We keep losing warehouse and factory customers because our ride-on sweepers can only drop their dirt on the floor. I want a ride-on battery sweeper with high dump: one driver, up to 120 kg, sweeps, drives to a wheeled bin and empties the hopper into it without leaving the seat. The bins are 1.2 m high, and the mezzanines above them leave 2.6 m. The hopper has to take 159 kg (350 lb) of debris. It should sweep at least 1.35 m in one pass, do 8 km/h between halls, climb 10% dock ramps fully loaded and sweep for 4 hours on a charge. Customers already have 36 V chargers, so stay with those.

It has to ride in their goods lifts: 1.8 m clear width and height, 2.2 m deep, and no more than 1,100 kg for the empty machine without driver. People work next to it, so the exhaust air must be HEPA grade. Operators change the broom and brushes themselves, without tools. If the power dies, the machine must stop and hold on a ramp, and a raised hopper must stay up until somebody brings it down on purpose. It'll be sold in Europe under EN 60335-2-72.

Plan on 1,200 a year at a build cost under €15,000. We have the usual equipment of a cleaning-machine maker: sheet metal, welding, machining, coating and assembly. Our suppliers cover plastics of every kind, castings, forgings, rubber, hydraulics, motors and electronics. Tell me early if one of these targets won't work.

## Design

**What the bin, the mezzanine and the lift ask**

With driver and full hopper I plan on 975 + 120 + 159 = 1,254 kg, or 12.3 kN. A 10% ramp takes about 1,220 N, plus 250 N of rolling resistance at 2%. The loaded hopper, with its share of the lifting gear, comes to about 240 kg, and it must pass over a 1.2 m bin and under 2.6 m. The lift limits the folded machine to 1.8 × 1.8 × 2.2 m.

**Sweeping 1.5 m between wheels 1 m apart**

One broom as wide as the path would throw much of its dirt at the rear wheels, because the hopper has to fit between them, on a 1,030 mm track. So an 810 mm broom sweeps the middle, and two 510 mm disc brushes feed it from the sides. They reach 1,520 mm and overlap the broom.

The broom throws dirt over its own top into a hopper behind it. A direct throw needs the hopper in front, where the driver's feet and front wheel are. The hopper's mouth starts 330 mm above the floor, so it fills well before it spills.

The batteries lie over the broom, under the seat. Their bay is 500 mm long; placed in line, it would make the machine about 2.5 m long.

**Getting the hopper up and level**

A single-stage mast holding the hopper at the same pivot would have to reach 1,893 mm, too high for the lift, and it gives no rearward reach. Two 859 mm arms, hung at 1,320 mm in the rear posts, swing 117° instead.

A hopper fixed to the arms would turn with them and spill. Two roll-out cylinders run from the post tops to 105 mm cranks on the hopper. Fully out, they are as long as the arms and complete a parallelogram, so the hopper stays level until they pull in and tip it by 120°.

Each lift cylinder has a 40 mm bore and gives 1,257 mm² × 12 MPa = 15.1 kN. With the arms level the load asks 240 × 9.81 × 0.859 = 2,020 N m; two cylinders on a 220 mm lever give 6,600. At home the lever is only 86 mm, which still gives 2,600 N m against about 520. For tipping, a load that sticks asks, with the empty hopper, (159 × 0.27 + 55 × 0.14) × 9.81 = 497 N m, and at full lift the cylinders give at least 517. At 95° of lift such a load would stall them near 97° of tip, and the tipping hopper would sink to about 1,105 mm, below the bin's rim. So the lift cylinders' end switches free the tip only in the last 5 mm of stroke, which ends at full lift; that is from 115° on. There the roll-out cylinders still give 466 N m at 120° of tip, where the load asks at most (159 × 0.239 + 55 × 0.14) × 9.81 = 448.

The arm's 30 mm pin is a cantilever: 15.1 kN × 18.2 mm / 2,635 mm³ = 104 MPa, in S355.

Holding valves sit on the barrels, so a burst hose drops nothing. Without power, manual valve overrides and a hand pump level and lower the hopper. Two steel channels over the lift rods secure it for service.

**Keeping the filters on the frame**

A filter box riding on the hopper would put its lid at 1,361 + 1,403 = 2,764 mm, above the mezzanine limit. The box therefore stays on the frame, and the hopper's roof shuts against its underside. Air rises through pre-filter, 9 m² panel filter and HEPA filter to a 0.6 kW fan. A shaker drops dust down a 51° chute back into the hopper. Foam at both joints is squeezed from 12 to 8 mm; stop screws and adjustable rod eyes set this after welding.

**One wheel that drives and steers**

A 1.2 kW motor with a 28.3:1 wheel gearbox turns the front wheel at 156 rpm: 156 × π × 0.3 m = 147 m/min, or 8.8 km/h. The ramp needs 1,470 N × 0.15 m = 220 N m, against 430 peak and 70 rated, so it is a short-time load. The spring-applied brake holds 16 × 28.3 = 453 N m at the wheel; the ramp asks 184.

I estimate 75 N m to turn the wheel at rest. A chain from 13 to 57 teeth brings this to 17 N m at the steering shaft. The universal joint under the column, bent by 40°, makes that 13 to 22 N m at the wheel, at most 63 N for each hand, so power steering isn't worth its cost. The drive unit turns 90° each way on a slewing ring, and a 12.7 mm doubler on the footplate spreads the ring's moments.

While dumping, the rear wheels may carry nearly everything, 6.2 kN each. At the 35 mm bearing seat of the stub axle that is 6,150 × 59 / 4,209 = 86 MPa. The tyres are rated at 700 kg.

A lost wheel could overturn the machine, so axle and wheel bolts sit on wedge-locking washers and don't rely on thread locker. The M12 wheel bolts are 25 mm long: 2.5 mm of washer and 8 mm of wheel disc leave 14.5 mm in the thread, where 20 mm bolts would leave only 9.5.

**Brooms that float and come off by hand**

A 0.75 kW motor drives the broom at 530 rpm through a 3.2:1 belt, which gives 13 N m. Broom, hubs and bearings, about 13 kg on a 295 mm arm, ask 38 N m to lift; the actuator gives 125. Its rod has a slotted eye, so the broom follows the floor by its own weight, and the actuator lifts it and sets how far it sinks.

To change the broom, the operator opens the left door, undoes four hand knobs and pulls one pin; idler arm, cover and hub come off together. Each side brush hangs on one pull-out pin.

**Lead or lithium**

Sweeping takes 2,790 W, 78 A at 36 V. Six 6 V, 240 Ah lead-acid batteries weigh 182 kg and last at most 240 / 78 = 3.1 h until flat, in practice less, because they don't give their full capacity at such a current. Four hours at 80% discharge needs at least 390 Ah: 114 kg more lead, which uses up nearly all the mass limit and doesn't fit between broom and seat. Lithium would fit, but costs several times as much per kWh. I have drawn lead for the cost aim. That misses the 4 hours, so the choice stays open until you answer the question on run time below.

**Made for 1,200 a year**

The frame is laser-cut S235, 3 to 12.7 mm thick, bent, MIG-welded and powder-coated. All cut sheet edges, the hopper's too, are broken before bending, so that they don't cut hands or hoses. Pin holes and bush seats that must line up are drilled after welding, and shims take up the remaining width. The hopper is 3 mm stainless steel, because it carries wet dirt and can't keep a coating.

Cowl, side shrouds and seat support are rotomoulded polyethylene. Injection tools for pieces this large are hard to pay back at this volume. Rotomoulding asks for even 5 to 5.5 mm walls, edges of 8 to 11 mm radius, and rivet nuts for the screws. Skirts are die-cut rubber. Motors, actuators, cylinders, bearings, brushes, filters and seat are bought.

**Wires, hoses and the order of building**

A 150 A fuse and a contactor feed the propel controller and two power modules behind the seat. The stop button drops the contactor, which also sets the brake. The harness runs over the batteries, down and forward under the footplate, with a slack loop to the steered unit. Two hoses serve each of four cylinders.

The frame comes first, then wheels and drive unit, broom, side brushes, filter box, hopper, electrics, dust shroud and bodywork. For service the seat tips 64° forward and uncovers batteries, plug and hand pump.

**Check against the brief**

- Width 1.8 m: met, 1,598 mm over the corner rollers.
- Height 1.8 m: met, 1,598 mm at the mirror.
- Length 2.2 m: met, 1,994 mm over the front screw heads.
- Empty mass 1,100 kg: met, 975 kg.
- Path 1.35 m: met, 1,520 mm.
- Speed 8 km/h: met, 8.8.
- Debris 159 kg: met for lifting, 6,600 N m against 2,020. Tipping a load that sticks isn't shown: at 115° of lift, 466 N m against 448 leave only 4% for friction and valve losses. These have to be worked out; if they take more, the roll-out cylinders need a larger bore. Room isn't shown either: below its mouth the hopper holds about 120 litres, enough from 1.3 kg per litre on. What does your customers' debris weigh? If it's lighter, it must heap up above the mouth's edge, or the hopper must grow.
- Bin 1.2 m: met, the tipping hopper sinks to 1,385 mm at full lift, and to 1,362 mm at 115°, where the end switches first free it. The lip ends 530 mm behind the frame.
- Ceiling 2.6 m: met, 2,290 mm at most.
- Run time 4 h: missed, 3.1 h at best and under 2.5 h at 80% discharge. Do the 4 hours matter more to you than the cost aim? Then lithium has to be priced, and the chargers checked for it.
- 36 V chargers: met in voltage; their plugs and lead-acid setting to be checked.
- Ramp 10%: drive and brake torque met; grip with a full hopper and motor heat to be tested.
- Driver 120 kg: counted in the wheel and drive loads; the seat's mounting is to be tested.
- Emptying from the seat: met, by switches on the dash.
- Tool-free brush change: met for the broom; getting the side brushes out under the rubber skirts is to be tested.
- Power loss: met for the hopper by holding valves and hand pump, and for the brake's torque; its grip on a ramp is to be tested.
- HEPA-grade exhaust: to be tested for the sweeping air; missed for the hand wand's vacuum, which has only its bag. It needs a HEPA filter of its own, sized for its air flow, under a larger exhaust hood, and will lose some suction.
- EN 60335-2-72: to be tested.
- Build cost under €15,000 at 1,200 a year: not costed; bought parts, tools and the hours of welding and assembly have to be priced before release. Lead-acid batteries, rotomoulded bodywork, hand steering and the laser-cut frame serve it.

Weak spots remain. With the arms level, the loaded hopper hangs 673 mm behind the rear axle, so stability needs a tilt test. If the front wheel gets too light there to brake, ballast must go into the nose; the mass limit leaves 125 kg. About 3 litres stay behind the lip. The seals' squeeze, a prop pin, the fan's lead and the dash and spotlight screws need trials. The model below doesn't have the wand's HEPA filter yet, and can't be released before that is put right and the tilt test is passed. The power modules' current sensing and cooling need trials too.

design.py (build123d, millimetres) builds the pieces and their assembly, and ends with product, the parts list, where each made piece names the folder of its shop programs. Its other words: bodies: what moves as one, the first standing still; joins: how the copies of a body hold; joints: a tree, each at 0 in the pose drawn; stops: copies that meet at the end of a range; loops: pins that close a linkage; couples: gears, screws, belts and cables; rolls: how it runs on the floor; springs: their two ends; cables: drawn only; order: each copy with the way it comes from, and how far; show: about six seconds of the product at work; along: threaded on before the wire is fixed; bends: pressed aside as the other moves; carries: the load of its use; yearly: how many are made in a year; spec: the ratings, loads, sizes and flows of such a product; drives: what moves each axis; tools: tool points with their payload; unit: two parts of one bought reducer or screw. Part 1 of 7:

FILE: design.py
"""Ride-on battery sweeper with high dump and side-brush dust shroud.

The datum is the floor under the steering axis; y runs rearward and +x is the driver's left.
Frame plates and mouldings are drawn from that datum, all other pieces from their own axis or seat.
"""

import functools
import math

from build123d import *


X, Y, Z = Vector(1, 0, 0), Vector(0, 1, 0), Vector(0, 0, 1)
SIDES = (1, -1)


def polar(length, angle):
    return Vector(length, 0).rotate(Axis.Z, angle)


def side_view(x=0):
    """The plane at x, with the machine's y and z as its axes."""
    return Plane.YZ.offset(x)


def front_view(y=0):
    """The plane at y, with the machine's x and z as its axes; it looks forward."""
    return Plane.XZ.offset(-y)


def seat(point, normal, along=None):
    """A place at point, with its z along normal and its x along the given way."""
    normal = Vector(normal).normalized()
    return Location(Plane(Vector(point), along or (Y if abs(normal.X) > 0.9 else X - normal * normal.X), normal))


def both(*points):
    """The points on the left side, then their twins on the right."""
    return [(side * p[0], *p[1:]) for side in SIDES for p in points]


def seats(points, normal):
    return [seat(point, normal) for point in points]


def outward(x, *points, way=1):
    """Places at x on the left side, then on the right, that look outward (or inward); points are (y, z)."""
    return [seat((side * x, *tuple(p)[:2]), X * side * way) for side in SIDES for p in points]


def ring(diameter, count, start=0):
    """Points on a pitch circle."""
    return [tuple(polar(diameter / 2, start + 360 * k / count))[:2] for k in range(count)]


def on(places, points, rise=0):
    """Places at the points (u, v) of each given place."""
    return [place * Pos(u, v, rise) for place in places for u, v in points]


def raised(places, rise):
    return on(places, [(0, 0)], rise)


def lying(x, start, end):
    """A place at x and start (y, z), with its z toward end and its x across the machine."""
    way = Vector(end) - Vector(start)
    return seat((x, *tuple(start)[:2]), (0, way.X, way.Y))


def beside(points, gap):
    """The open line that runs gap to the left of the given one."""
    points = [Vector(p[0], p[1]) for p in map(tuple, points)]
    ways = [(b - a).normalized() for a, b in zip(points, points[1:])]
    return [tuple(p + Z.cross(come + go) * (gap / (1 + come.dot(go))))[:2] for p, come, go in zip(points, ways[:1] + ways, ways + ways[-1:])]


# ---------------------------------------------------------------- stock

THIN, SHEET, PLATE, HEAVY, THICK, SLAB = 1.9, 3.04, 4.76, 6.35, 9.53, 12.7  # gauges of steel
BEND = {THIN: 2.5, SHEET: 4, PLATE: 6, HEAVY: 8, THICK: 13}  # inside radius on the brake
RUBBER, RUBBER_BEND = 5, 10  # skirts
WALL, SUPPORT_WALL = 5, 5.5  # rotomoulded polyethylene
EDGE, SUPPORT_EDGE = 8, 11  # radius on the mouldings' edges
CLEAR = {3: 3.4, 4: 4.5, 5: 5.5, 6: 6.6, 8: 9, 10: 11, 12: 13.5}  # clearance holes
NUT_HOLE, NUT_HEAD = 9, 1.5  # M6 blind rivet nut
GROMMET, SMALL_GROMMET, GROMMET_LIP = (28, 22), (14, 5), 2  # hole and bore
STUD_D, STUD_HOLE = 6, 7  # M6 self-clinching stud: the hole that it is pressed into, and the one that goes over it
WELD_NUT, WELD_HOLE = (14, 5.6, 0.9), 10.5  # DIN 929 M8: flats, height on the sheet and pilot collar; the hole that centres it
LEAD_IN = 1  # chamfer on the ends of shafts
CENTRE_HOLE = (7 * math.tan(math.radians(30)), 3.5)  # 60 degrees, for the tailstock

# ---------------------------------------------------------------- main sizes

WHEELBASE, TRACK, BODY_HALF = 1206, 1030, 584
TYRE_D, TYRE_W = 300, 102
AXLE_Z = TYRE_D / 2
NOSE_Y, TAIL_Y, CLEARANCE = -290, 1525, 64
FRAME_END = 1430  # the hopper is the tail, so a bin can stand under its lip when it is up
FLOOR_Z, FLOOR_HALF = 380, 530
UNDER_Z = FLOOR_Z - HEAVY
BACK_Y = 950  # front face of posts and bulkhead

# ---------------------------------------------------------------- mouldings

COWL_FRONT, COWL_BACK, COWL_FOOT, COWL_TOP = -240, 130, 557, 1228
COWL_LEAN, COWL_CROWN = 3.4, 2600
COWL_SIDE = ((321, COWL_FOOT, 12), (296, 900, 2500), (236, COWL_TOP, 80))  # seen from the front
TONGUE = ((114, 485, 14), (160, COWL_FOOT, 8))
FACET_NEAR, FACET_FAR, FACET_DEPTH = (297, 232, 574, 70), (457, 360, 927, 190), 400  # half widths below and above, top, corner
PANEL_FOOT, PANEL_TOP, PANEL_HALF, PANEL_BEVEL, PANEL_DEPTH = -200, 403, (177, 153), 28, 17  # the sunk centre
TUNNEL_HALF, TUNNEL_Y, TUNNEL_ROOF = 178, -160, ((200, 1302), (-160, 1090, 40))  # room for the steering tower
COLUMN_LEAN = 40
COLUMN_WAY = Vector(0, 0, 1).rotate(Axis.X, -COLUMN_LEAN)
SHAFT_Y, JOINT_Z = -118.9, 910  # upright steering shaft and its universal joint
DASH_RUN, WHEEL_RUN = 290, 412  # along the column from the joint
JOINT = Vector(0, SHAFT_Y, JOINT_Z)
DASH = Plane(JOINT + COLUMN_WAY * DASH_RUN, X, COLUMN_WAY)
COWL_FACE = Plane((0, COWL_FRONT, COWL_FOOT), X, Vector(0, -1, 0).rotate(Axis.X, -COWL_LEAN))
PANEL_FACE = COWL_FACE.offset(-PANEL_DEPTH)
BADGE_AT, BADGE = 111, (184, 62)
SPOT_AT = (96, 391)
BASE_FRONT, BASE_HALF, BASE_SWEEP, BASE_CORNER, BASE_BEVEL = -246, 332, 17, 70, 26
BASE_FOOT, BASE_TOP = FLOOR_Z + NUT_HEAD, COWL_FOOT - 1
LAMP_AT = (225, 473)
BEZEL = ((140, 418, 12), (264, 418, 22), (264, 520, 22), (196, 520, 12))
SHROUD_FRONT, SHROUD_BACK = 400, BACK_Y - NUT_HEAD
SHROUD_SIDE = ((SHROUD_FRONT, BASE_FOOT, 14), (SHROUD_BACK, BASE_FOOT, 14), (SHROUD_BACK, 1155, 14), (818, 1155, 24), (800, 900, 14), (665, 835, 40), (SHROUD_FRONT, 803, 20))
SHROUD_FACE = ((330, 360), (531, 360), (575, 600, 800), (560, 1158, 45), (421, 1158), (421, 900, 14), (330, 900))
SHROUD_PLAN = ((345, 380), (497, 380), (590, 620), (590, 970), (345, 970))
SHROUD_WAIST = 662  # where it is widest, and its mould parts
SHROUD_NICHE = (371, 456, 722)  # clears the batteries
TRAY, TRAY_FLOOR = (393, 497, 445, 625), 765
CUP_AT, CUP_PITCH, CUP_D, CUP_SLOT = (440, 718, 800), 82, 58, 28  # two cup holders, and between them a slot for the handles that runs on into the tray
SHROUD_REBATE = (436, 418)  # clears the side plate and the wrap
PEDAL_NOTCH = (418, 432, 555)  # outer x, rear y and top z of the left shroud's notch
SUPPORT_FRONT, SUPPORT_TOP, SUPPORT_UNDER, SUPPORT_BACK = 398, 865, 815, (880, BACK_Y - 2 * SHEET)
SUPPORT_HALF, SUPPORT_CREST = 339, 1256
SEAT_HINGE, SEAT_SWING = Vector(404, 782), 64  # the seat support tips forward, past its balance, to open the battery bay
HINGE_LEAF, HINGE_TAIL = (236, 402, 940), (34, 10)  # each hinge runs back under the seat as a steel rail: inner x, front and rear; length and radius of the tail that stops it
HEEL_Y, HEEL_TOP, HEEL_NOTCH, SEAT_POST_X = 432, 795, (310, 768), SUPPORT_HALF - THICK  # the wall under the seat, its notches for the hinges, and the inner face of its posts
RAIL_OUT, RAIL_UNDER, RAIL_END = SEAT_POST_X - 0.4, SUPPORT_UNDER - HEAVY, 905  # outer face, underside, and the end of its flange
RAIL_IN, SEAT_SLEEVE = RAIL_OUT - HEAVY, (14, 8.5)  # the seat is bolted to the rails through steel sleeves, so the belt's load passes the moulding by
BOLT_HIGH, BOLT_CATCH, BOLT_TRAVEL, BOLT_RING = 24, 10, 14, Vector(366, 783)  # the latch's bolt slides on the right rail and snaps under the seat rest
BOLT_X, BOLT_Z, BOLT_SCREWS, BOLT_POSTS, BOLT_SPRING_X = 5 - RAIL_IN, RAIL_UNDER - THICK - 0.4 - BOLT_HIGH / 2, (480, 870), (520, 616), -300  # its spring's posts: on the bolt and on the rail

# ---------------------------------------------------------------- frame

SIDE_IN = 422
SIDE_OUT = SIDE_IN + THICK
DECK_Z = 290  # top of the dust shroud
LIP_Z = DECK_Z - SHEET
NOSE = ((-215, FLOOR_Z), (BASE_FRONT, FLOOR_Z), (NOSE_Y, 352), (NOSE_Y, LIP_Z), (-340, LIP_Z))
NOSE_HALF, NOSE_SEAM = 305.5, 1.5
NOSE_INSIDE = [(*p, 12) for p in beside(NOSE, HEAVY)[1:3]]
APRON_LIP, APRON_LIP_END, APRON_END = 575, 130, 480
APRON_NOTCH = (270, 325)  # behind the door, lets the belt guard out
WING_RIBS, RIB_END, RIB_FOOT = (-205, 5), 760, 245  # carry a step on the dust shroud
CROSS_BARS, CROSS_BAR_DEPTH = (-180, 165), 60
FLOOR_END = 480
WRAP_FRONT = 479.2  # the flap's seal hangs on it, and is pressed 0.3 aside by the flap's bar
WRAP = ((WRAP_FRONT, 145), (WRAP_FRONT, 330), (555, 405), (BACK_Y, 405))  # its inside
WRAP_TOP = WRAP[-1][1] + PLATE
LEDGE_Z, BAY_Y, BAY_TOP, BAY_HALF = 635, 1075, 1244, 305  # electrics bay behind the seat
SILL, SEAL_SLOPE = Vector(893, 300), 47  # the face that the hopper shuts against
SEAL_RUN = (LEDGE_Z - PLATE - SILL.Y - PLATE * math.cos(math.radians(SEAL_SLOPE))) / math.sin(math.radians(SEAL_SLOPE))
SEAL_FACE = Plane((0, SILL.X, SILL.Y), -X, Vector(0, 0, -1).rotate(Axis.X, SEAL_SLOPE))
WINDOW_HALF, WINDOW, SEAL_WIDE, SEAL_THICK, SEAL_GAP = 385, (42, 370), 26, 12, 8
LEDGE_END = 1200
FENDER_Z, ARCH_R = 425, 172
POST_OUT, POST_BACK, POST_TOP, POST_BEVEL = 541, 1100, 1457, (1410, 992)
POST_X, POST_HALF = (SIDE_OUT + POST_OUT) / 2, (POST_OUT - SIDE_OUT) / 2
POST_HOLES, POST_SCREW, CAP_CORNER = [(455, 1199), (495, 1199)], (483, 1373), 10  # the screw is on the right post only
CAP_END, MIRROR_Y = 1040, 1018
LUG_DROP, LUG_LONG, LUG_WIDE = 38.65, 54, 40
LUG_Z = UNDER_Z - LUG_DROP
MAT = (370, 503, -72, 283)
HARNESS_X, HARNESS_Y, HARNESS_Z, HARNESS_WIDE = 324, 465, 343, 86  # its way down past the footplate and forward under it
HARNESS_NOTCH = (HARNESS_WIDE, 70, 8)  # about the footplate's rear edge, with its corner radius
HARNESS_SLOT = (HARNESS_X - 12, HARNESS_WIDE + 34, 24)  # middle, length and height in the cross bars
TOWER_LEAD, TREADLE_LEAD = (-120, 80), -67

# ---------------------------------------------------------------- wheels and steering

DISC_OFFSET, DISC_T, PILOT_D = 10, 8, 84
LOCK_WASHER = (19.5, 13, 2.5)  # wedge-locking pair for M12: outside, bore and thickness
WHEEL_BOLTS = ring(112, 5, 90)
BEARING = (35, 72, 17)  # 6207
AXLE_SEAT, HUB_FACE = 456, TRACK / 2 + DISC_OFFSET
HUB_LONG = 84
SLEW_D, SLEW_RACE, SLEW_BORE, SLEW_H, SLEW_STEP = 165, 124, 80, 22, 2
SLEW_OUTER, SLEW_INNER = ring(147, 6), ring(100, 6, 30)
SLEW_Z = UNDER_Z - SLEW_H - SLEW_STEP
CHAIN_PITCH, CHAIN_ROLLER, CHAIN_LINKS, CHAIN_TEETH = 9.525, 6.35, 64, (13, 57)  # 06B-1
CHAIN_Z = SLEW_Z - THICK - PLATE / 2
CARRIER_T = 15.88
CARRIER_TOP = SLEW_Z - 2 * THICK - PLATE
LEG_X, LEG_HALF, STOP_HALF, STOP_X = 62, 60, 15, 120
GUSSET_KNEE, GUSSET_OUT, GUSSET_FOOT = (56, 293), 98, 236  # they wrap the corner of the carrier, ahead of and behind the tyre's crown
DRIVE_FLANGE, DRIVE_BOLTS, DRIVE_RATIO = 172, ring(154, 6), 28.3
DRIVE_PILOT, DRIVE_SPIGOT, SPIGOT_LEAD = 60, 59.98, 0.5  # the leg's bore, H7, centres the motor and its sun gear on the gearbox
MOTOR_LONG, BRAKE_LONG, BRAKE_BOLTS, ENCODER_BOLTS = 150, 38, ring(96, 3, 90), ring(46, 2)
UNIT_BOLTS, UNIT_FLANGE, UNIT_HOLE = both((45, 0)), 12, 35  # UCFL204
GRUB_Z = 29  # in the bearing units' inserts
SHAFT_D, HUB_SHAFT_D = 15.875, 20
SPROCKET_HUB, SPROCKET_PIN, JOINT_GAP, JOINT_PIN, WHEEL_PIN = 20, 13, 30, 48, 345
TOWER_HALF, TOWER_FRONT, TOWER_WING, TOWER_TOP = 172, -156, 230, (1070, 1140)
TOWER_BACK = COWL_BACK + NUT_HEAD
SHELVES = [Pos(0, SHAFT_Y, 790), *[seat(JOINT + COLUMN_WAY * run, COLUMN_WAY) for run in (115, 232)]]
STEERING_UNITS = [Pos(0, SHAFT_Y, UNDER_Z) * Rot(0, 180, 0), *SHELVES]  # the lowest hangs under the footplate, 21 from the chain
STEERING_D, RIM_D = 385, 30
TOWER_SCREWS = both((205, 470), (205, 650), (205, 885), (205, 1030))
TOE_Y, TOE_TOP, KNEE_Z = -62, 715, 850  # the feet reach into the tower
DOUBLER_BACK, DOUBLER_Z = 170, FLOOR_Z + SLAB
STEP_HALF, STEP_BACK, STEP_POSTS, STEP_POST = 164, 310, both((148, -42), (148, 140)), 60  # the foot board that carries the pedals
STEP_Z = DOUBLER_Z + STEP_POST + PLATE
DASH_SCREWS = both((205, -30), (205, 50))
BUTTONS, SELECTORS = [(x, v) for x in (-138, -98) for v in (-45, -5)] + [(-138, 40)], [(-98, 40), (98, -5), (138, -5)]
STOP_BUTTON, KEY_SWITCH, GAUGE = (215, 8), (138, -48), (95, -48)  # the stop button stands outside the wheel's rim
STOP_HOLE, STOP_LEAD = 32, (45, 1020)
TREADLES, TREADLE_SCREWS, TREADLE_HINGE = [(-100, 235), (25, 235)], [(48, -120), (0, 22)], 18
TREADLE_REST, TREADLE_TRAVEL = 14, 12  # degrees; low, because the heel stands nearly under the knee

# ---------------------------------------------------------------- main broom

BROOM, BROOM_D, BROOM_LONG, BROOM_CORE = Vector(690, 175.5), 350, 810, 130
PIVOT, PIVOT_D, PIVOT_BUSH, BROOM_LIFT = Vector(395, BROOM.Y), 25.4, 28.575, 10
BROOM_WEAR, BRUSH_WEAR = -10, -4.2  # degrees below first touch: 51 and 41 of worn bristle
ACTUATOR_STROKE = 30  # its end switches are the ends of each lift's range; the rod's eye is a slot as long, in which the arm floats
BROOM_MOTOR, BROOM_MOTOR_D, BROOM_MOTOR_BOLTS = Vector(347, 270), 112, ring(88, 4, 45)
ARM_IN = 441
ARM_OUT = ARM_IN + THICK
COLLAR_D, COLLAR_LONG, COLLAR_PIN = 44.45, 36, 27
COLLAR_X, PIVOT_SHIM = SIDE_OUT + 1.8, 3  # shims on the drive side take up the width of the welded frame
LEVER_LONG, LEVER_X, LEVER_SET = 86, (170, 270), ARM_IN - COLLAR_X
LEVER_END = PIVOT - Vector(LEVER_LONG, 0)
PLUG_D, PLUG_LONG, LUG_SLOT = 70, 40, (12.7, 12)
BELT_X, PULLEYS, PULLEY_PIN, SHAFT_END = 507, (50, 160), -15, 513
BELT_WAY, BELT_TAKE_UP = (BROOM_MOTOR - BROOM).normalized(), (-15, 20)  # the motor slides in to lay the belt on, and out to tension it
CASE_POSTS, CASE_STANDOFFS, CASE_RADII, CASE_WALL = [Vector(415, 237.5), Vector(545, 190.5)], (45, 20), (41, 90), 2  # belt case
CASE_X, CASE_GAP, CASE_SLEEVE = ARM_OUT + CASE_STANDOFFS[0], 0.7, 8
COVER_SCREWS = [(505, 300), (875, 300), (502, 90), (880, 160)]  # all clear of the arms
SKIRT_Y, SKIRT_Z, SKIRT_LONG, SKIRT_NECK, SKIRT_HOLES = 690, 84, 480, 320, (-135, 0, 135)
SKIRT_RESET = 8  # slots let the skirts down as they wear
FLAP, FLAP_BAR, FLAP_HOLES = Vector(470, 118), 19.05, (-360, -180, 0, 180, 360)
FLAP_ENDS = (SIDE_IN - 0.25, 3.5 - SIDE_IN)  # located on the pedal's side; the other end floats by 3 each way
FLAP_SEAL_Z, FLAP_SEAL_FOOT, FLAP_HUB = 163, 110, 23  # the studs and the lower edge of the seal over the flap's hinge; the radius of its lever's hub
CROSS_SKIRT = (SIDE_IN - 1, SIDE_IN - 11, 86)  # half width, and half width and lower end of the neck that clears the lever
FLAP_PIN, PEDAL_PIVOT, PEDAL_PIN, PEDAL_TOP = FLAP + polar(45, 210), Vector(380, 338), Vector(448, 305), Vector(340, 530)
PEDAL_X, PEDAL_SLOT = SIDE_IN - 5, (319, 388.7)
SPRING_POSTS, SPRING_X = (Vector(412, 222), Vector(420, 318)), 400  # on the frame and on the pedal
DOOR, DOOR_X, LATCH, HINGE_Z = (290, BACK_Y - 4, 70, 370), FLOOR_HALF, (330, 345), (150, 300)
HINGE_D, HINGE_SET = 12, 7.5
HINGE_AT = (DOOR_X + SHEET + HINGE_SET, BACK_Y - HINGE_SET)
EYE_WIDE, EYE_PIN, LINK_PIN = 19.6, 10, 8  # electric actuators and damper; the flap's link

# ---------------------------------------------------------------- side brushes

BRUSH_D, BRUSH_X, BRUSH_Y, BRUSH_TILT, BRUSH_LIFT = 510, 510, -150, 3, 9
SHELF_Z, BRUSH_DROP, BRUSH_PIN = 115, 95, -22  # the motor shelf's underside; bristle tips and pin below it
SWING, WEB_X = Vector(230, 205), 452
SWING_TOP, SWING_LUG = Vector(SWING.X, LUG_Z), Vector(65, LUG_Z)
GEAR_BOLTS = both((26, 26), (26, -26))
BRUSH_SEATS = [seat((side * BRUSH_X, BRUSH_Y, SHELF_Z), Z.rotate(Axis.Y, side * BRUSH_TILT).rotate(Axis.X, BRUSH_TILT), X.rotate(Axis.Y, side * BRUSH_TILT).rotate(Axis.X, BRUSH_TILT)) for side in SIDES]

# ---------------------------------------------------------------- hopper and lift

HOPPER_HALF, HOPPER_KNEE, ROOF_SLOPE, ROOF_RUN = 415, 625, 35, 245
LIFT_PIVOT, TRUNNION, CRANK, LIFT_SWING, ROLL_SWING = Vector(1020, 1320), Vector(1240, 490), polar(105, 76), 117, 120
LIFT_FOOT, LIFT_EYE = Vector(1000, 480), LIFT_PIVOT + (TRUNNION - LIFT_PIVOT).normalized() * 230
RAM_X, RAM_EYE, PIN_D, PIN_PLAY = 466, 36, 30, 0.06  # at the relief valve's 15.1 kN an arm's pin bears 104 MPa, a foot's 125 and a crank's 67
LIFT_EYE_D, ROLL_EYE_D, PIN_FILLET = 50, 46, 2  # the eyes' bores are chamfered to clear the fillet at a pin's shoulder
STUB_D, STUB_SPIGOT, STUB_COLLAR = 20, (25, 9), (31.75, 13.8)  # the pivot of a brush arm
PIN_SPIGOT, PIN_COLLAR = (32, 9), (44.45, STUB_COLLAR[1])  # of the pins on lift arms and cranks
CRANK_OUT = RAM_X - RAM_EYE / 2 - 0.2 - PIN_COLLAR[1]
LIFT_ARM_IN, LIFT_ARM_T = 2 * RAM_X - CRANK_OUT, 15.88
TRUNNION_D, TRUNNION_BUSH, TRUNNION_HUB, TRUNNION_PIN = 31.75, 35, 50.8, 470
BOSS_D, BUSH = 38.1, (STUB_D, 23, 16.5, 30, 1.5)  # flanged bush: bore, outside, length, flange and its thickness
LIFT_BOSS_D, LIFT_BUSH = 44.45, (PIN_D, 34, 26, 42, 2)
BOSS_FLOAT, BOSS_PLAY = 4, 0.3  # each side of an arm's boss: shims fill the float in the left post, and the right boss finds its own place
TRUNNION_FLANGE, TRUNNION_SHIM = (44, 1.6), 3  # shims at each end take up the width of the welded hopper
SOCKET_IN = CRANK_OUT + TRUNNION_FLANGE[1] + TRUNNION_SHIM + BOSS_PLAY
TIP_STOP_D, TIP_STOP_LONG, TIP_STOP_TURN = 19.05, 46, 12  # below full lift a peg stops the crank when the tip is so many degrees more than the lift
TIP_STOP = TRUNNION + (CRANK + Z.cross(CRANK).normalized() * (ROLL_EYE_D + TIP_STOP_D) / 2).rotate(Axis.Z, TIP_STOP_TURN)
FLAG_LONG, FLAG_TURNS = 38, (0, 0, 90)  # from a pin to the screw that keeps it, and which way
POST_PINS = (LIFT_PIVOT, LIFT_PIVOT + CRANK, LIFT_FOOT)
CIRCLIP, CLIP_PLAY = {20: (19, 1.2, 2.7), 30: (28.6, 1.5, 3.5)}, 0.4  # DIN 471 by its shaft: groove, thickness and width
PROP, PROP_AT = (398, 34.925, 44.45, 3.175), (560, 1230)  # length and section of a channel, 4 shorter than the bare rod at full lift; one is stowed on each fender
PROP_PINS, PROP_PIN_HIGH, PROP_BLOCK = (-105, 105), 34, (28, 25.4, 8.5)  # its pins, along it and from its back; the blocks that they go through when it is stowed
PROP_TIE, LANYARD_AT, LANYARD_HOLE = -180, (1085, 860), 8  # a wire ties it to the post
HOSE_HOLES, SLEEVE, SLEEVE_LONG = [(986, 700), (986, 790)], (38.1, 31.75), (6, 46)  # the cylinders' feet float between the sleeves
ARM_X, ARM_HEEL = LIFT_ARM_IN + LIFT_ARM_T / 2, TRUNNION.X - 50  # the heel of each arm lands on a stop screw, which sets the seals' squeeze
STOP_TAB_Y, STOP_SCREW_Z, STOP_SCREW_LONG, HOME_Z, HOME_GAP = 1160, 462, 45, 490, 2
LIFT_BARREL, ROLL_BARREL, SWITCH_BOSS, SWITCH_SET = (50, 25, 585), (42, 20, 620), 12, 28  # outside, rod and length; the boss of an end switch, and how far it is from the gland
LIFT_VALVE, ROLL_VALVE, VALVE_HIGH = (90, 150), (105, 155), 23  # along the barrel
MOUTH = [SILL + polar(SEAL_GAP, SEAL_SLOPE - 90) + polar(run, SEAL_SLOPE) for run in (0, (HOPPER_KNEE - SILL.Y + SEAL_GAP * math.cos(math.radians(SEAL_SLOPE))) / math.sin(math.radians(SEAL_SLOPE)))]
CREST = MOUTH[1] + polar(ROOF_RUN, ROOF_SLOPE)
HOPPER = [tuple(MOUTH[0])[:2], (965, CLEARANCE), (1410, CLEARANCE), (TAIL_Y, 190), (TAIL_Y, CREST.Y), tuple(CREST)[:2], tuple(MOUTH[1])[:2]]
EAVES = MOUTH[1] + polar(SEAL_GAP, ROOF_SLOPE + 90)
DUCT_FACE = Plane((0, EAVES.X, EAVES.Y), -X, Vector(0, 0, -1).rotate(Axis.X, ROOF_SLOPE))  # the filter box's underside, against which the hopper's roof shuts
DUCT, DUCT_SEAL = (-350, 350, 46, 216), 18  # air goes up through the hopper's roof, and shaken dust falls back through it
HOPPER_SEAM = MOUTH[0] + (Vector(HOPPER[1]) - MOUTH[0]).normalized() * 40

# ---------------------------------------------------------------- filter box and bay

BOX_HALF, BOX_FRONT, BOX_BACK, BOX_FOOT, BOX_RIM = 392, BAY_Y + PLATE, 1400, LEDGE_Z, 1357
LID_SEAL = (760, 12, 6)  # foam along the front and rear rims, squeezed to two thirds
BOX_Y, LID_Z = (BOX_FRONT + BOX_BACK) / 2, BOX_RIM + LID_SEAL[2] * 2 / 3
BOX_SLOPE_TOP = EAVES + polar((BOX_BACK - EAVES.X) / math.cos(math.radians(ROOF_SLOPE)), ROOF_SLOPE)
CHUTE = (Vector(1098, 788), EAVES + polar(18, ROOF_SLOPE))  # leads dust to the duct at 51 degrees
BOX_STUDS = both((285, 745), (285, 1212))
FILTER, FILTER_HIGH, FILTER_WINDOW, FILTER_SEAL = (718, 317), 110, (678, 274), (18, 7)
WEDGE_X, WEDGE_HIGH, WEDGE_NOSE, FILTER_PLAY = 345, 10, (60, 1.5), 0.8  # a filter slides in on two rails, 3 under its seal; the noses of the hatch's wedges pass 3 under it, and lift it
FILTER_RAIL, FILTER_LOOPS = (351, 375, 304), both((180, 0))  # inner and outer x, and length; the tapes that a filter is pulled out by
FILTER_Y, FILTER_LEVELS, FILTER_ROOM = BOX_FRONT + SHEET + 0.2 + FILTER[1] / 2, (810, 1020), WEDGE_HIGH + FILTER_HIGH + PLATE  # panel filter and HEPA filter
SHAKER_Z, HEPA_ROOF = [z + FILTER_ROOM + SHEET for z in FILTER_LEVELS]  # top faces of the plates over them
FAN_Z, HATCH, HATCH_SEAL, HATCH_SCREWS = 1185, (780, 166, 21), (10, 8), both((381, 0))
FAN_X, FAN_BOLTS, SHAKER_BOLTS = 106, ring(170, 4), both((22, 38), (22, -38))
LID_SCREWS = [(BOX_Y + v, LID_Z - 24) for v in (-100, 100)]
PORT, VAC_X, VAC_BOLTS, HOOD = (-326, 1311), -268, both((85, 85), (85, -85)), (-301, -195, 1436)
BAG_DOOR, BAG_ROOM, BAG_Y, BAG_Z, BAG_SCREWS = (184, 126, 6), (134, 106, 140), BOX_BACK - 12, 1270, both((78, 0))  # the wand's bag is changed through the back of the box, without tools
MODULES, MODULE, MODULE_CORNERS, STANDOFF = both((180, 1100)), (220, 150), both((103, 68), (103, -68)), 10
MODULE_PROPS, COVER_POST, COVER_GAP = [(0, 12), (9, -48), (46, 68)], 55, 4  # standoffs near the sockets that are pushed
MODULE_HOLES = MODULE_CORNERS + MODULE_PROPS
INTERFACE_AT, INTERFACE, INTERFACE_HOLES = (45, 905), (110, 80), both((49, 34), (49, -34))
CONTROLLER_AT, CONTACTOR_AT, FUSE_AT, FUSES_AT, HORN_AT, PACK_AT, PLUG_AT = (-205, 905), (-40, 940), (-40, 850), (0, 1030), (195, 895), (0, 715), (85, 848)
CONTROLLER_BOLTS, CONTACTOR_BOLTS, FUSE_BOLTS, PACK_BOLTS = both((82, 62), (82, -62)), both((38, 0)), both((48, 0)), both((30, 62), (30, -62))
BAY_UNITS = ((CONTROLLER_AT, CONTROLLER_BOLTS), (CONTACTOR_AT, CONTACTOR_BOLTS), (FUSE_AT, FUSE_BOLTS), (FUSES_AT, FUSE_BOLTS), (HORN_AT, FUSE_BOLTS), (PACK_AT, PACK_BOLTS), (PLUG_AT, CONTACTOR_BOLTS))
SHAKER_LEAD, FAN_LEAD, ROOF_LEADS = (325, 975), (0, 1208), both((405, 1040))
BATTERY_SOCKET, PLUG_GRIP, PLUG_END = (56, 26, 50), 22, 85
MODULE_SUPPLY, MODULE_OUTPUTS = [(-92, -48), (-92, -20)], [(u, -60) for u in (-58, -13, 32, 77)]  # terminals for plus and minus; sockets
MODULE_FUSES, TERMINAL_HIGH = [(u - 12, v + 25) for u, v in MODULE_OUTPUTS], 10.5  # the supply leads end in lugs on top of the terminals
MODULE_BRIDGES, MODULE_COILS = [(-78, 64), (-53, 64)], [(-32, 64), (-18, 64)]
MODULE_SENSE, MODULE_BUS = [(u, 64) for u in (2, 16, 30)], [(62, 64), (78, 64)]
INTERFACE_BUS, INTERFACE_PEDALS, INTERFACE_DASH, INTERFACE_LAMPS = (-24, -31), [(4, -31), (24, -31)], (0, 32), [(46, 16), (46, 1), (46, -14)]
BATTERY, TRAY_HALF, TRAY_FRONT = (181, 262, 265), 369, 440
TRAY_STUDS, TRAY_Z, TRAY_TOP, TRAY_PLAY = both((325, 570), (325, 940)), WRAP_TOP + SHEET, 600, 1.5  # the studs stand outside the welded tub
BATTERIES = [Pos(x, 775, TRAY_Z) for x in (-271.5, -90.5, 90.5, 271.5)] + [Pos(x, 550, TRAY_Z) * Rot(0, 0, 90) for x in (132, -132)]
HOLD_BAR, HOLD_ENDS, HOLD_SCREWS, HOLD_PAD = 25.4, (447, 942), both((BATTERY[0], 928)), (430, 6)  # two bars hold all six down, on foam squeezed to two thirds
HOLD_Z = TRAY_Z + BATTERY[2] + HOLD_PAD[1] * 2 / 3
GAS_X, GAS_FOOT, GAS_TOP = RAIL_IN - 10, Vector(530, TRAY_Z + LUG_DROP), Vector(620, BOLT_Z)  # the seat's gas spring: from 40 degrees on it lifts the seat, and holds it open with 26 N m

# ---------------------------------------------------------------- bodywork and fittings

PANEL_HALF_WIDTH, PANEL_FOOT_Z, PANEL_CREST = 419, 905, 1300
PANEL_SCREWS = both((346, 1158), (397, 1100), (397, 983), (353, 983))
PANEL_WINDOW = (-300, 300, 930, 1186)  # behind the seat support: fuses and modules
HOOP_D, HOOP_WALL, HOOP_R, HOOP_TOP, HOOP_CORNER, HOOP_LEAN, HOOP_LEG = 31.75, 1.9, 80, 1440, 174, 62, 280
BRACKET_HALF, BRACKET_TOP, BEACON_Y, BEACON_BOLTS = 112, 1491, 1020, both((42, 0))
WAND_AT, WAND_D, WAND_FOOT, WAND_TOP, WAND_CLIPS = (-437, 365), 42, 392, 1320, (515, 760)
HANDLE_Y, HANDLE_Z, HANDLE_SPAN = 912, 1020, 184
SEAT_SCREWS, SEAT_LEAD = both((252, 480), (252, 755)), (0, 800)
BACKREST, ARMREST_AT = (806, 861), (290, 825, 205)  # its face is 668 behind the tower cover
FACE_SEAT, DASH_SEAT = PANEL_FACE.location, DASH.location
SPOT_SEAT, SPOT_SCREWS, SPOT_LENSES = FACE_SEAT * Pos(*SPOT_AT), both((30, -10)), both((30, 0))
SPOT_DIP, SPOT_PIVOT, SPOT_LUG, SPOT_BACK = 20, (8, 21), 86, 12  # the beam meets the floor 2.6 m ahead; the lamp's lug is clamped in a bracket behind it
SPOT_HEAD = SPOT_SEAT * Pos(0, *SPOT_PIVOT) * Rot(COWL_LEAN + SPOT_DIP, 0, 0)
COWL_NUTS = seats([(x, COWL_BACK, z) for x, z in TOWER_SCREWS if z > COWL_FOOT], Y)
DASH_NUTS, SPOT_NUTS = on([DASH_SEAT], DASH_SCREWS), on([SPOT_SEAT], SPOT_SCREWS)
SPOT_LEAD = [SPOT_SEAT * Pos(0, -30), seat((SPOT_AT[0], TUNNEL_Y, 915), Y)]  # below the bracket
BADGE_HOLES = on([FACE_SEAT], both((BADGE[0] / 2 - 4, BADGE_AT)))
BASE_FEET = both((235, -110))
BASE_NUTS = seats([(x, COWL_BACK, z) for x, z in TOWER_SCREWS if z < COWL_FOOT], Y) + seats([(*p, BASE_FOOT) for p in BASE_FEET], -Z)
BEZEL_SCREWS = [(204, 508), (254, 470), (168, 428)]
BASE_FACES = [seat((0, BASE_FRONT, 0), (side * BASE_SWEEP, -BASE_HALF, 0)) for side in SIDES]
BEZEL_HOLES, LAMP_SEATS = [[face * Pos(side * u, v) for face, side in zip(BASE_FACES, SIDES) for u, v in points] for points in (BEZEL_SCREWS, [LAMP_AT])]
LAMP_LEADS = outward(TUNNEL_HALF, (-100, LAMP_AT[1]), way=-1)
SHROUD_FEET, SHROUD_STAY = both((482, 530), (482, 880)), (35, 1050)
SHROUD_NUTS = seats([(side * x, y, BASE_FOOT) for x, y in SHROUD_FEET[:2] for side in SIDES], -Z) + seats(both((POST_X + SHROUD_STAY[0], SHROUD_BACK, SHROUD_STAY[1])), Y)
CLIP_NUTS = seats([(WAND_AT[0], SHROUD_FRONT, z) for z in WAND_CLIPS], -Y)
FACET_WAY = (Vector(SHROUD_PLAN[2]) - Vector(SHROUD_PLAN[1])).normalized()
FACET_NUTS = [seat((-x, y, 760), (-FACET_WAY.Y, -FACET_WAY.X, 0)) for x, y, _ in [Vector(SHROUD_PLAN[1]) + FACET_WAY * 133]]  # in the right shroud's slanting side, for a tool hook
SEAT_REST = (275, 341, 910)
SEAT_HOLES = seats([(*p, SUPPORT_TOP) for p in SEAT_SCREWS], Z) + seats([(*p, SUPPORT_UNDER) for p in SEAT_SCREWS], -Z)
HANDLE_NUTS = seats([(-SUPPORT_HALF, HANDLE_Y, HANDLE_Z + side * HANDLE_SPAN / 2) for side in SIDES], -X)

# ---------------------------------------------------------------- dust shroud

DECK_FRONT, DECK_HALF, DECK_BACK, STRIP_Z, SCREW_Z, SKIRT_FOOT = -460, 312, -300, (243, 286), 264, 3
SKIRT_FACE = DECK_FRONT + SHEET
WING = [(314, SKIRT_FACE), (518, SKIRT_FACE), (733, -345), (779, -277), (779, 118), (590, 118)]  # outside of its flanges
WING_IN = 540
WING_SCREWS = [(0, 76), (1, 205), (2, 45), (3, 130), (3, 340), (4, 110)]  # facet, and the way along it
CENTRE_SCREWS, JOINT_X, JOINT_SCREWS = (-200, 0, 200), 287, (32, 180)
DECK_SCREWS, WING_FEET = both((288, -322)), both((558, -130), (558, 60))
ROLLER_AT, ROLLER_D, ROLLER_WIDE, ROLLER_SLEEVE, TAB_Z = (758, -262), 82, 46, (12.7, 8.5), 352
GUARD, GUARD_TOP, GUARD_SLOPE, GUARD_STEP = (470, 712, -305, -219), 389.5, 5.3, (510, 327)
GUARD_HOLE = (668, 354)  # hangs the wing in the coating line


def wing_seat(side, facet, run):
    """A place on the outside of a wing's flange."""
    a, b = Vector(WING[facet]), Vector(WING[facet + 1])
    way = (b - a).normalized()
    at = a + way * run
    return seat((side * at.X, at.Y, SCREW_Z), (side * way.Y, -way.X, 0), Z)


# ---------------------------------------------------------------- sketch and feature tools

LOW = (Align.CENTER, Align.CENTER, Align.MIN)
HIGH = (Align.CENTER, Align.CENTER, Align.MAX)


def rounded(corners):
    """A face through corners (u, v) or (u, v, radius)."""
    points, spans = [Vector(c[0], c[1]) for c in corners], []
    for k, corner in enumerate(corners):
        here, radius = points[k], corner[2] if len(corner) > 2 else 0
        back, on = (points[k - 1] - here).normalized(), (points[(k + 1) % len(points)] - here).normalized()
        half = math.radians(back.get_angle(on)) / 2
        reach = radius / math.tan(half)
        spans.append((here + back * reach, here + (back + on).normalized() * (radius / math.sin(half) - radius) if radius else None, here + on * reach))
    edges = []
    for (start, middle, end), (following, _, _) in zip(spans, spans[1:] + spans[:1]):
        if middle is not None:
            edges.append(Edge.make_three_point_arc(start, middle, end))
        if (following - end).length > 1e-6:
            edges.append(Edge.make_line(end, following))
    face = Face(Wire(edges))
    return face if face.normal_at().Z > 0 else -face


def shrunk(corners, inset):
    """The corners of the outline that lies inset inside the given one."""
    points, out = [Vector(c[0], c[1]) for c in corners], []
    sense = math.copysign(1, sum(a.cross(b).Z for a, b in zip(points, points[1:] + points[:1])))
    for k, corner in enumerate(corners):
        come, go = (points[k] - points[k - 1]).normalized(), (points[(k + 1) % len(points)] - points[k]).normalized()
        point = points[k] + Z.cross(come + go) * (sense * inset / (1 + come.dot(go)))
        radius = corner[2] if len(corner) > 2 else 0
        out.append((point.X, point.Y, radius and radius - inset * math.copysign(1, sense * come.cross(go).Z)))
    return out


class Outline(BaseSketchObject):
    """A polygon whose corners may carry a radius."""

    def __init__(self, *corners, inset=0, mode=Mode.ADD):
        super().__init__(rounded(shrunk(corners, inset) if inset else corners), 0, None, mode)


class Symmetric(Outline):
    """An outline given by its half on the side of positive u."""

    def __init__(self, *half, inset=0, mode=Mode.ADD):
        super().__init__(*half, *[(-c[0], *c[1:]) for c in half[::-1] if c[0]], inset=inset, mode=mode)


class Span(Outline):
    """A rectangle between two values of u and two of v."""

    def __init__(self, u0, u1, v0, v1, radius=0, mode=Mode.ADD):
        super().__init__((u0, v0, radius), (u1, v0, radius), (u1, v1, radius), (u0, v1, radius), mode=mode)


class Strip(Outline):
    """The section of a bent sheet: one face runs through the points, and the thickness lies to their left."""

    def __init__(self, thick, *points, radius=None):
        radius, points = radius or BEND[thick], [Vector(p) for p in points]
        ways = [(b - a).normalized() for a, b in zip(points, points[1:])]
        near, far = [], []
        for point, other, come, go in zip(points, beside(points, thick), ways[:1] + ways, ways + ways[-1:]):
            turn = come.cross(go).Z
            bent = abs(turn) > 1e-9
            near.append((point.X, point.Y, bent * (radius + thick * (turn > 0))))
            far.append((*other, bent * (radius + thick * (turn < 0))))
        super().__init__(*near, *far[::-1])


class Lever(BaseSketchObject):
    """The hull of circles (u, v, radius), given anticlockwise."""

    def __init__(self, *circles, mode=Mode.ADD):
        runs = []
        for (u, v, r), (p, q, s) in zip(circles, circles[1:] + circles[:1]):
            way = Vector(p - u, q - v)
            out = way.normalized().rotate(Axis.Z, -math.degrees(math.acos((r - s) / way.length)))
            runs.append((Vector(u, v) + out * r, Vector(p, q) + out * s))
        edges = []
        for (a, b), (c, _) in zip(runs, runs[1:] + runs[:1]):
            edges += [Edge.make_line(a, b), Edge.make_tangent_arc(b, (b - a).normalized(), c)]
        super().__init__(Face(Wire(edges)), 0, None, mode)


class Holes(BaseSketchObject):
    """Round holes of one diameter in the sketch."""

    def __init__(self, diameter, points):
        faces = [Face(Wire.make_circle(diameter / 2, Plane((*tuple(p)[:2], 0)))) for p in points]
        super().__init__(Compound(faces), 0, None, Mode.SUBTRACT)


class Drill(BasePartObject):
    """Holes of one diameter through one wall: they start at the points and run along way."""

    def __init__(self, diameter, points, way, depth):
        way = Vector(way).normalized()
        drills = [Solid.make_cylinder(diameter / 2, depth + 1, Plane(Vector(p) - way * 0.5, z_dir=way)) for p in points]
        super().__init__(Part(drills), mode=Mode.SUBTRACT)


class Block(BasePartObject):
    """A box between two values of x, y and z, with rounded edges if a radius is given."""

    def __init__(self, x0, x1, y0, y1, z0, z1, radius=0, mode=Mode.ADD):
        box = Solid.make_box(abs(x1 - x0), abs(y1 - y0), abs(z1 - z0), Plane((min(x0, x1), min(y0, y1), min(z0, z1))))
        super().__init__(box.fillet(radius, box.edges()) if radius else box, mode=mode)


class Rod(BasePartObject):
    """A cylinder from one point to another."""

    def __init__(self, diameter, start, end, mode=Mode.ADD):
        way = Vector(end) - Vector(start)
        super().__init__(Solid.make_cylinder(diameter / 2, way.length, Plane(start, z_dir=way)), mode=mode)


class Turned(BasePartObject):
    """A body of revolution about z, from corners (diameter, z) or (diameter, z, radius)."""

    def __init__(self, *corners, mode=Mode.ADD):
        face = Plane.XZ * rounded([(c[0] / 2, *c[1:]) for c in corners])
        super().__init__(Solid.revolve(face, 360, Axis.Z), mode=mode)


class Flange(BasePartObject):
    """A bend and its leg on the sheet's edge from a to b. The edge lies in the face that looks along up, with the sheet to its left; the leg folds toward up."""

    def __init__(self, a, b, up, thick, leg, angle=90):
        a, b, up, radius = Vector(a), Vector(b), Vector(up).normalized(), BEND[thick]
        across = Plane(a, (b - a).cross(up), a - b)
        arc = lambda r: [Vector(0, radius) + polar(r, turn - 90) for turn in (0, angle / 2, angle)]
        inner, outer, run = arc(radius), arc(radius + thick), polar(leg, angle)
        straight = [inner[2], inner[2] + run, outer[2] + run, outer[2]]
        edges = [Edge.make_three_point_arc(*inner), *map(Edge.make_line, straight, straight[1:]), Edge.make_three_point_arc(*outer[::-1]), Edge.make_line(outer[0], inner[0])]
        super().__init__(Solid.extrude(across * Face(Wire(edges)), b - a))


def creases(body, hollow):
    """The edges at which two faces meet at an angle, either the hollow ones or the ridges."""
    meeting, found = {}, []
    for face in body.faces():
        for edge in face.edges():
            meeting.setdefault(edge, []).append(face)
    for edge, faces in meeting.items():
        one, other = faces[0].normal_at(edge @ 0.5), faces[-1].normal_at(edge @ 0.5)
        if one.get_angle(other) > 1 and body.is_inside(edge @ 0.5 + (one - other).normalized() * 0.5) == hollow:
            found.append(edge)
    return found


def soften(form, radius=EDGE, inset=0):
    for hollow in (True, False):
        if edges := creases(form.part, hollow):
            fillet(edges, radius + (inset if hollow else -inset))

# ---------------------------------------------------------------- mouldings: each form is the outside, and the wall follows it evenly


@functools.cache
def cowl_form(inset=0):
    """With an inset, the room inside."""
    sides, top = [math.hypot(1, (far - near) / FACET_DEPTH) * inset for near, far in zip(FACET_NEAR[1:3], FACET_FAR[1:3])]
    with BuildPart() as form:
        with BuildSketch(front_view(COWL_BACK - inset)):
            Symmetric(*TONGUE, *COWL_SIDE, inset=inset)
        extrude(amount=COWL_BACK - COWL_FRONT + 20)
        with BuildPart(mode=Mode.INTERSECT):  # the facets round the face
            for depth, (foot, head, high, corner) in ((0, FACET_NEAR), (FACET_DEPTH, FACET_FAR)):
                with BuildSketch(COWL_FACE.offset(10 - depth)):
                    Symmetric((foot - sides, -150), (head - sides, high - top, corner - 1.15 * inset))
            loft(ruled=True)
        with Locations(COWL_FACE.location * Pos(0, 300, -COWL_CROWN)):  # the face's crown
            Cylinder(COWL_CROWN - inset, 1200, rotation=(90, 0, 0), mode=Mode.INTERSECT)
        split(bisect_by=DASH.offset(-inset), keep=Keep.BOTTOM)
        with BuildPart(mode=Mode.SUBTRACT):  # the sunk centre panel
            for rise in (0, 2):
                with BuildSketch(PANEL_FACE.offset(rise * PANEL_DEPTH - inset)):
                    grow = rise * PANEL_BEVEL + inset * math.tan(math.atan2(PANEL_DEPTH, PANEL_BEVEL) / 2)
                    Symmetric((PANEL_HALF[0], PANEL_FOOT), (PANEL_HALF[1], PANEL_TOP, 35), inset=-grow)
            loft(ruled=True)
        with BuildSketch(side_view()):  # room for the steering tower
            Outline((TUNNEL_Y, 400), (200, 400), *TUNNEL_ROOF, inset=-inset)
        extrude(amount=TUNNEL_HALF + inset, both=True, mode=Mode.SUBTRACT)
        soften(form, inset=inset)
    return form.part


@functools.cache
def base_form():
    (low, foot, _), (high, top, _) = TONGUE
    notch = ((low + 1, foot - 1, 24), (2 * high - low + 1, 2 * top - foot - 1))
    with BuildPart() as form:
        with BuildSketch(Plane.XY.offset(BASE_FOOT)):
            Symmetric((0, BASE_FRONT, 1500), (BASE_HALF, BASE_FRONT + BASE_SWEEP, BASE_CORNER), (BASE_HALF, COWL_BACK, 20), (TUNNEL_HALF, COWL_BACK, 12), (TUNNEL_HALF, TUNNEL_Y - 15, 30))
        extrude(amount=BASE_TOP - BASE_FOOT)
        with BuildPart(mode=Mode.SUBTRACT):  # the bevelled notch for the cowl's tongue
            for y, flare in ((TUNNEL_Y + 30, 0), (COWL_FRONT + PANEL_DEPTH, 0), (COWL_FRONT + PANEL_DEPTH - 46, 2 * BASE_BEVEL)):
                with BuildSketch(front_view(y)):
                    Symmetric(*notch, inset=-flare)
            loft(ruled=True)
        soften(form)
    return form.part


@functools.cache
def shroud_form(left):
    (inner, front, top), (outer, low) = SHROUD_NICHE, SHROUD_REBATE
    with BuildPart() as form:
        with BuildSketch(side_view(320)):
            Outline(*SHROUD_SIDE)
        extrude(amount=280)
        with BuildSketch(front_view(BACK_Y + 30)):
            Outline(*SHROUD_FACE)
        extrude(amount=620, mode=Mode.INTERSECT)
        with BuildSketch():
            Outline(*SHROUD_PLAN)
        extrude(amount=1200, mode=Mode.INTERSECT)
        with BuildSketch(front_view(front)):  # clears the batteries, the side plate and the wrap
            Outline((300, 340), (outer, 340), (outer, low, 10), (inner, low, 12), (inner, top, 10), (300, top))
        extrude(amount=-600, mode=Mode.SUBTRACT)
        Block(*TRAY, TRAY_FLOOR, 950, 16, mode=Mode.SUBTRACT)
        if left:
            slot, cup, reach = CUP_SLOT / 2, CUP_D / 2, (CUP_PITCH + CUP_D) / 2
            with BuildSketch(Plane(CUP_AT)):
                Symmetric((slot, TRAY[3] - CUP_AT[1] - 25), (slot, -cup, 12), (reach, -cup, cup - 1), (reach, cup, cup - 1), (slot, cup, 12), (slot, cup + 26, 12))
            extrude(amount=130, mode=Mode.SUBTRACT)
            Block(300, PEDAL_NOTCH[0], 350, PEDAL_NOTCH[1], 330, PEDAL_NOTCH[2], 12, mode=Mode.SUBTRACT)
        soften(form)
        if not left:
            mirror(about=Plane.YZ, mode=Mode.REPLACE)
    return form.part


@functools.cache
def support_form():
    front, (back, rear) = SUPPORT_FRONT, SUPPORT_BACK
    with BuildPart() as form:
        with BuildSketch(side_view(-400)):
            Outline((front, SUPPORT_UNDER, 13), (rear, SUPPORT_UNDER, 14), (rear, 1300), (back + 10, 1300), (back - 20, SUPPORT_TOP, 40), (front, SUPPORT_TOP, 35))
        extrude(amount=800)
        with BuildSketch(front_view(BACK_Y + 10)):
            Symmetric((SUPPORT_HALF, 360), (SUPPORT_HALF, SUPPORT_CREST - 4, 125), (0, SUPPORT_CREST + 12, 2000))
        extrude(amount=600, mode=Mode.INTERSECT)
        soften(form, SUPPORT_EDGE)
    return form.part


def moulding(form, *holes, room=None, wall=WALL):
    """The wall of a form, with holes given as (diameter, places)."""
    with BuildPart() as shell:
        add(form)
        add(room or form.solid().offset_3d([], -wall), mode=Mode.SUBTRACT)
        for diameter, places in holes:
            with Locations(*places):
                Cylinder(diameter / 2, 2 * wall + 4, mode=Mode.SUBTRACT)
    return shell.part


def make_cowl():
    return moulding(cowl_form(), (NUT_HOLE, COWL_NUTS + DASH_NUTS + SPOT_NUTS), (1.7, BADGE_HOLES), (8, SPOT_LEAD), (STOP_HOLE, on([DASH_SEAT], [STOP_BUTTON])), (12, [seat((TUNNEL_HALF, *STOP_LEAD), -X)]), room=cowl_form(WALL))


def make_cowl_base():
    return moulding(base_form(), (NUT_HOLE, BASE_NUTS), (1.7, BEZEL_HOLES), (24, LAMP_SEATS), (8, LAMP_LEADS))


def make_left_shroud():
    return moulding(shroud_form(True), (NUT_HOLE, SHROUD_NUTS[::2]))


def make_right_shroud():
    return moulding(shroud_form(False), (NUT_HOLE, SHROUD_NUTS[1::2] + CLIP_NUTS + FACET_NUTS))


def make_seat_support():
    return moulding(support_form(), (NUT_HOLE, HANDLE_NUTS), (SEAT_SLEEVE[0] + 1, SEAT_HOLES), (10, [seat((*SEAT_LEAD, SUPPORT_TOP), Z), seat((*SEAT_LEAD, SUPPORT_UNDER), -Z)]), wall=SUPPORT_WALL)

# ---------------------------------------------------------------- frame


def make_footplate():
    with BuildPart() as plate:
        with BuildSketch(Plane.XY.offset(UNDER_Z)):
            Symmetric((FLOOR_HALF, NOSE[0][0]), (FLOOR_HALF, BACK_Y), (SIDE_OUT, BACK_Y), (SIDE_OUT, FLOOR_END))
            Holes(CLEAR[8], SLEW_OUTER)
            Holes(UNIT_HOLE, [(0, SHAFT_Y)])
            with Locations(*[(u, SHAFT_Y) for u, _ in UNIT_BOLTS]):  # the bearing slides to tension the chain
                SlotOverall(CLEAR[10] + 4, CLEAR[10], rotation=90, mode=Mode.SUBTRACT)
            Holes(CLEAR[6], BASE_FEET + SHROUD_FEET)
            Holes(GROMMET[0], [TOWER_LEAD])
            with Locations(*both((HARNESS_X, FLOOR_END))):
                RectangleRounded(*HARNESS_NOTCH, mode=Mode.SUBTRACT)
            Span(PEDAL_X - 7, PEDAL_X + 7, *PEDAL_SLOT, 2, mode=Mode.SUBTRACT)
        extrude(amount=HEAVY)
    return plate.part


def make_floor_doubler():
    """Lies on the footplate between the tower's walls and over the rear cross bar, and takes the moments of the slewing ring."""
    half = TOWER_HALF - PLATE
    with BuildPart() as doubler:
        with BuildSketch(Plane.XY.offset(FLOOR_Z)):
            Span(-half, half, TOWER_FRONT + PLATE, DOUBLER_BACK, 10)
            Holes(CLEAR[8], SLEW_OUTER)
            Holes(GROMMET[0] + 12, [TOWER_LEAD])
            Holes(6, STEP_POSTS)
            with Locations((0, SHAFT_Y)):  # for the steering shaft and its bearing's nuts
                SlotOverall(130, 38, mode=Mode.SUBTRACT)
        extrude(amount=SLAB)
    return doubler.part


def nose(width, holes):
    with BuildPart() as piece:
        with BuildSketch(side_view()):
            Strip(HEAVY, *NOSE)
        extrude(amount=width / 2, both=True)
        if holes:
            Drill(WELD_HOLE, [(*p, LIP_Z) for p in holes], -Z, HEAVY)
    return piece.part


def make_nose():
    return nose(2 * NOSE_HALF, DECK_SCREWS)


def make_corner_nose():
    return nose(FLOOR_HALF - NOSE_HALF - NOSE_SEAM, [])


def apron(side):
    with BuildPart() as piece:
        with BuildSketch(front_view(APRON_END)):
            Strip(HEAVY, (APRON_LIP, LIP_Z), (FLOOR_HALF, LIP_Z), (FLOOR_HALF, UNDER_Z))
        extrude(amount=APRON_END - NOSE_Y)
        with BuildSketch(side_view(500)):
            step = LIP_Z + BEND[HEAVY] + 2
            Outline(*NOSE_INSIDE, (NOSE_Y + HEAVY, 270), (APRON_LIP_END, 270), (APRON_LIP_END, step), (APRON_NOTCH[0], step), (*APRON_NOTCH, 6), (APRON_END + 1, APRON_NOTCH[1]), (APRON_END + 1, UNDER_Z))
        extrude(amount=100, mode=Mode.INTERSECT)
        Drill(WELD_HOLE, [(*p, LIP_Z) for p in WING_FEET[:2]], -Z, HEAVY)
        Drill(6, [(FLOOR_HALF, *LATCH)], -X, HEAVY)
        Drill(20, [(FLOOR_HALF, p.X, p.Y) for p in (SWING_TOP, SWING_LUG)], -X, HEAVY)  # for the key of the actuator's screws
        if side < 0:
            mirror(about=Plane.YZ, mode=Mode.REPLACE)
    return piece.part


def make_left_apron():
    return apron(1)


def make_right_apron():
    return apron(-1)


def make_wing_rib():
    """Runs from the side plate under the apron and out under a wing of the dust shroud."""
    wall, under = FLOOR_HALF - HEAVY, LIP_Z - HEAVY
    with BuildPart() as rib:
        with BuildSketch(front_view()):
            Outline((SIDE_OUT, UNDER_Z), (SIDE_OUT, 300), (490, RIB_FOOT, 30), (APRON_LIP, RIB_FOOT, 30), (RIB_END, LIP_Z - 18, 6), (RIB_END, LIP_Z), (APRON_LIP + 1, LIP_Z), (APRON_LIP + 1, under), (wall, under, BEND[HEAVY] + HEAVY), (wall, UNDER_Z))
        extrude(amount=THICK / 2, both=True)
    return rib.part
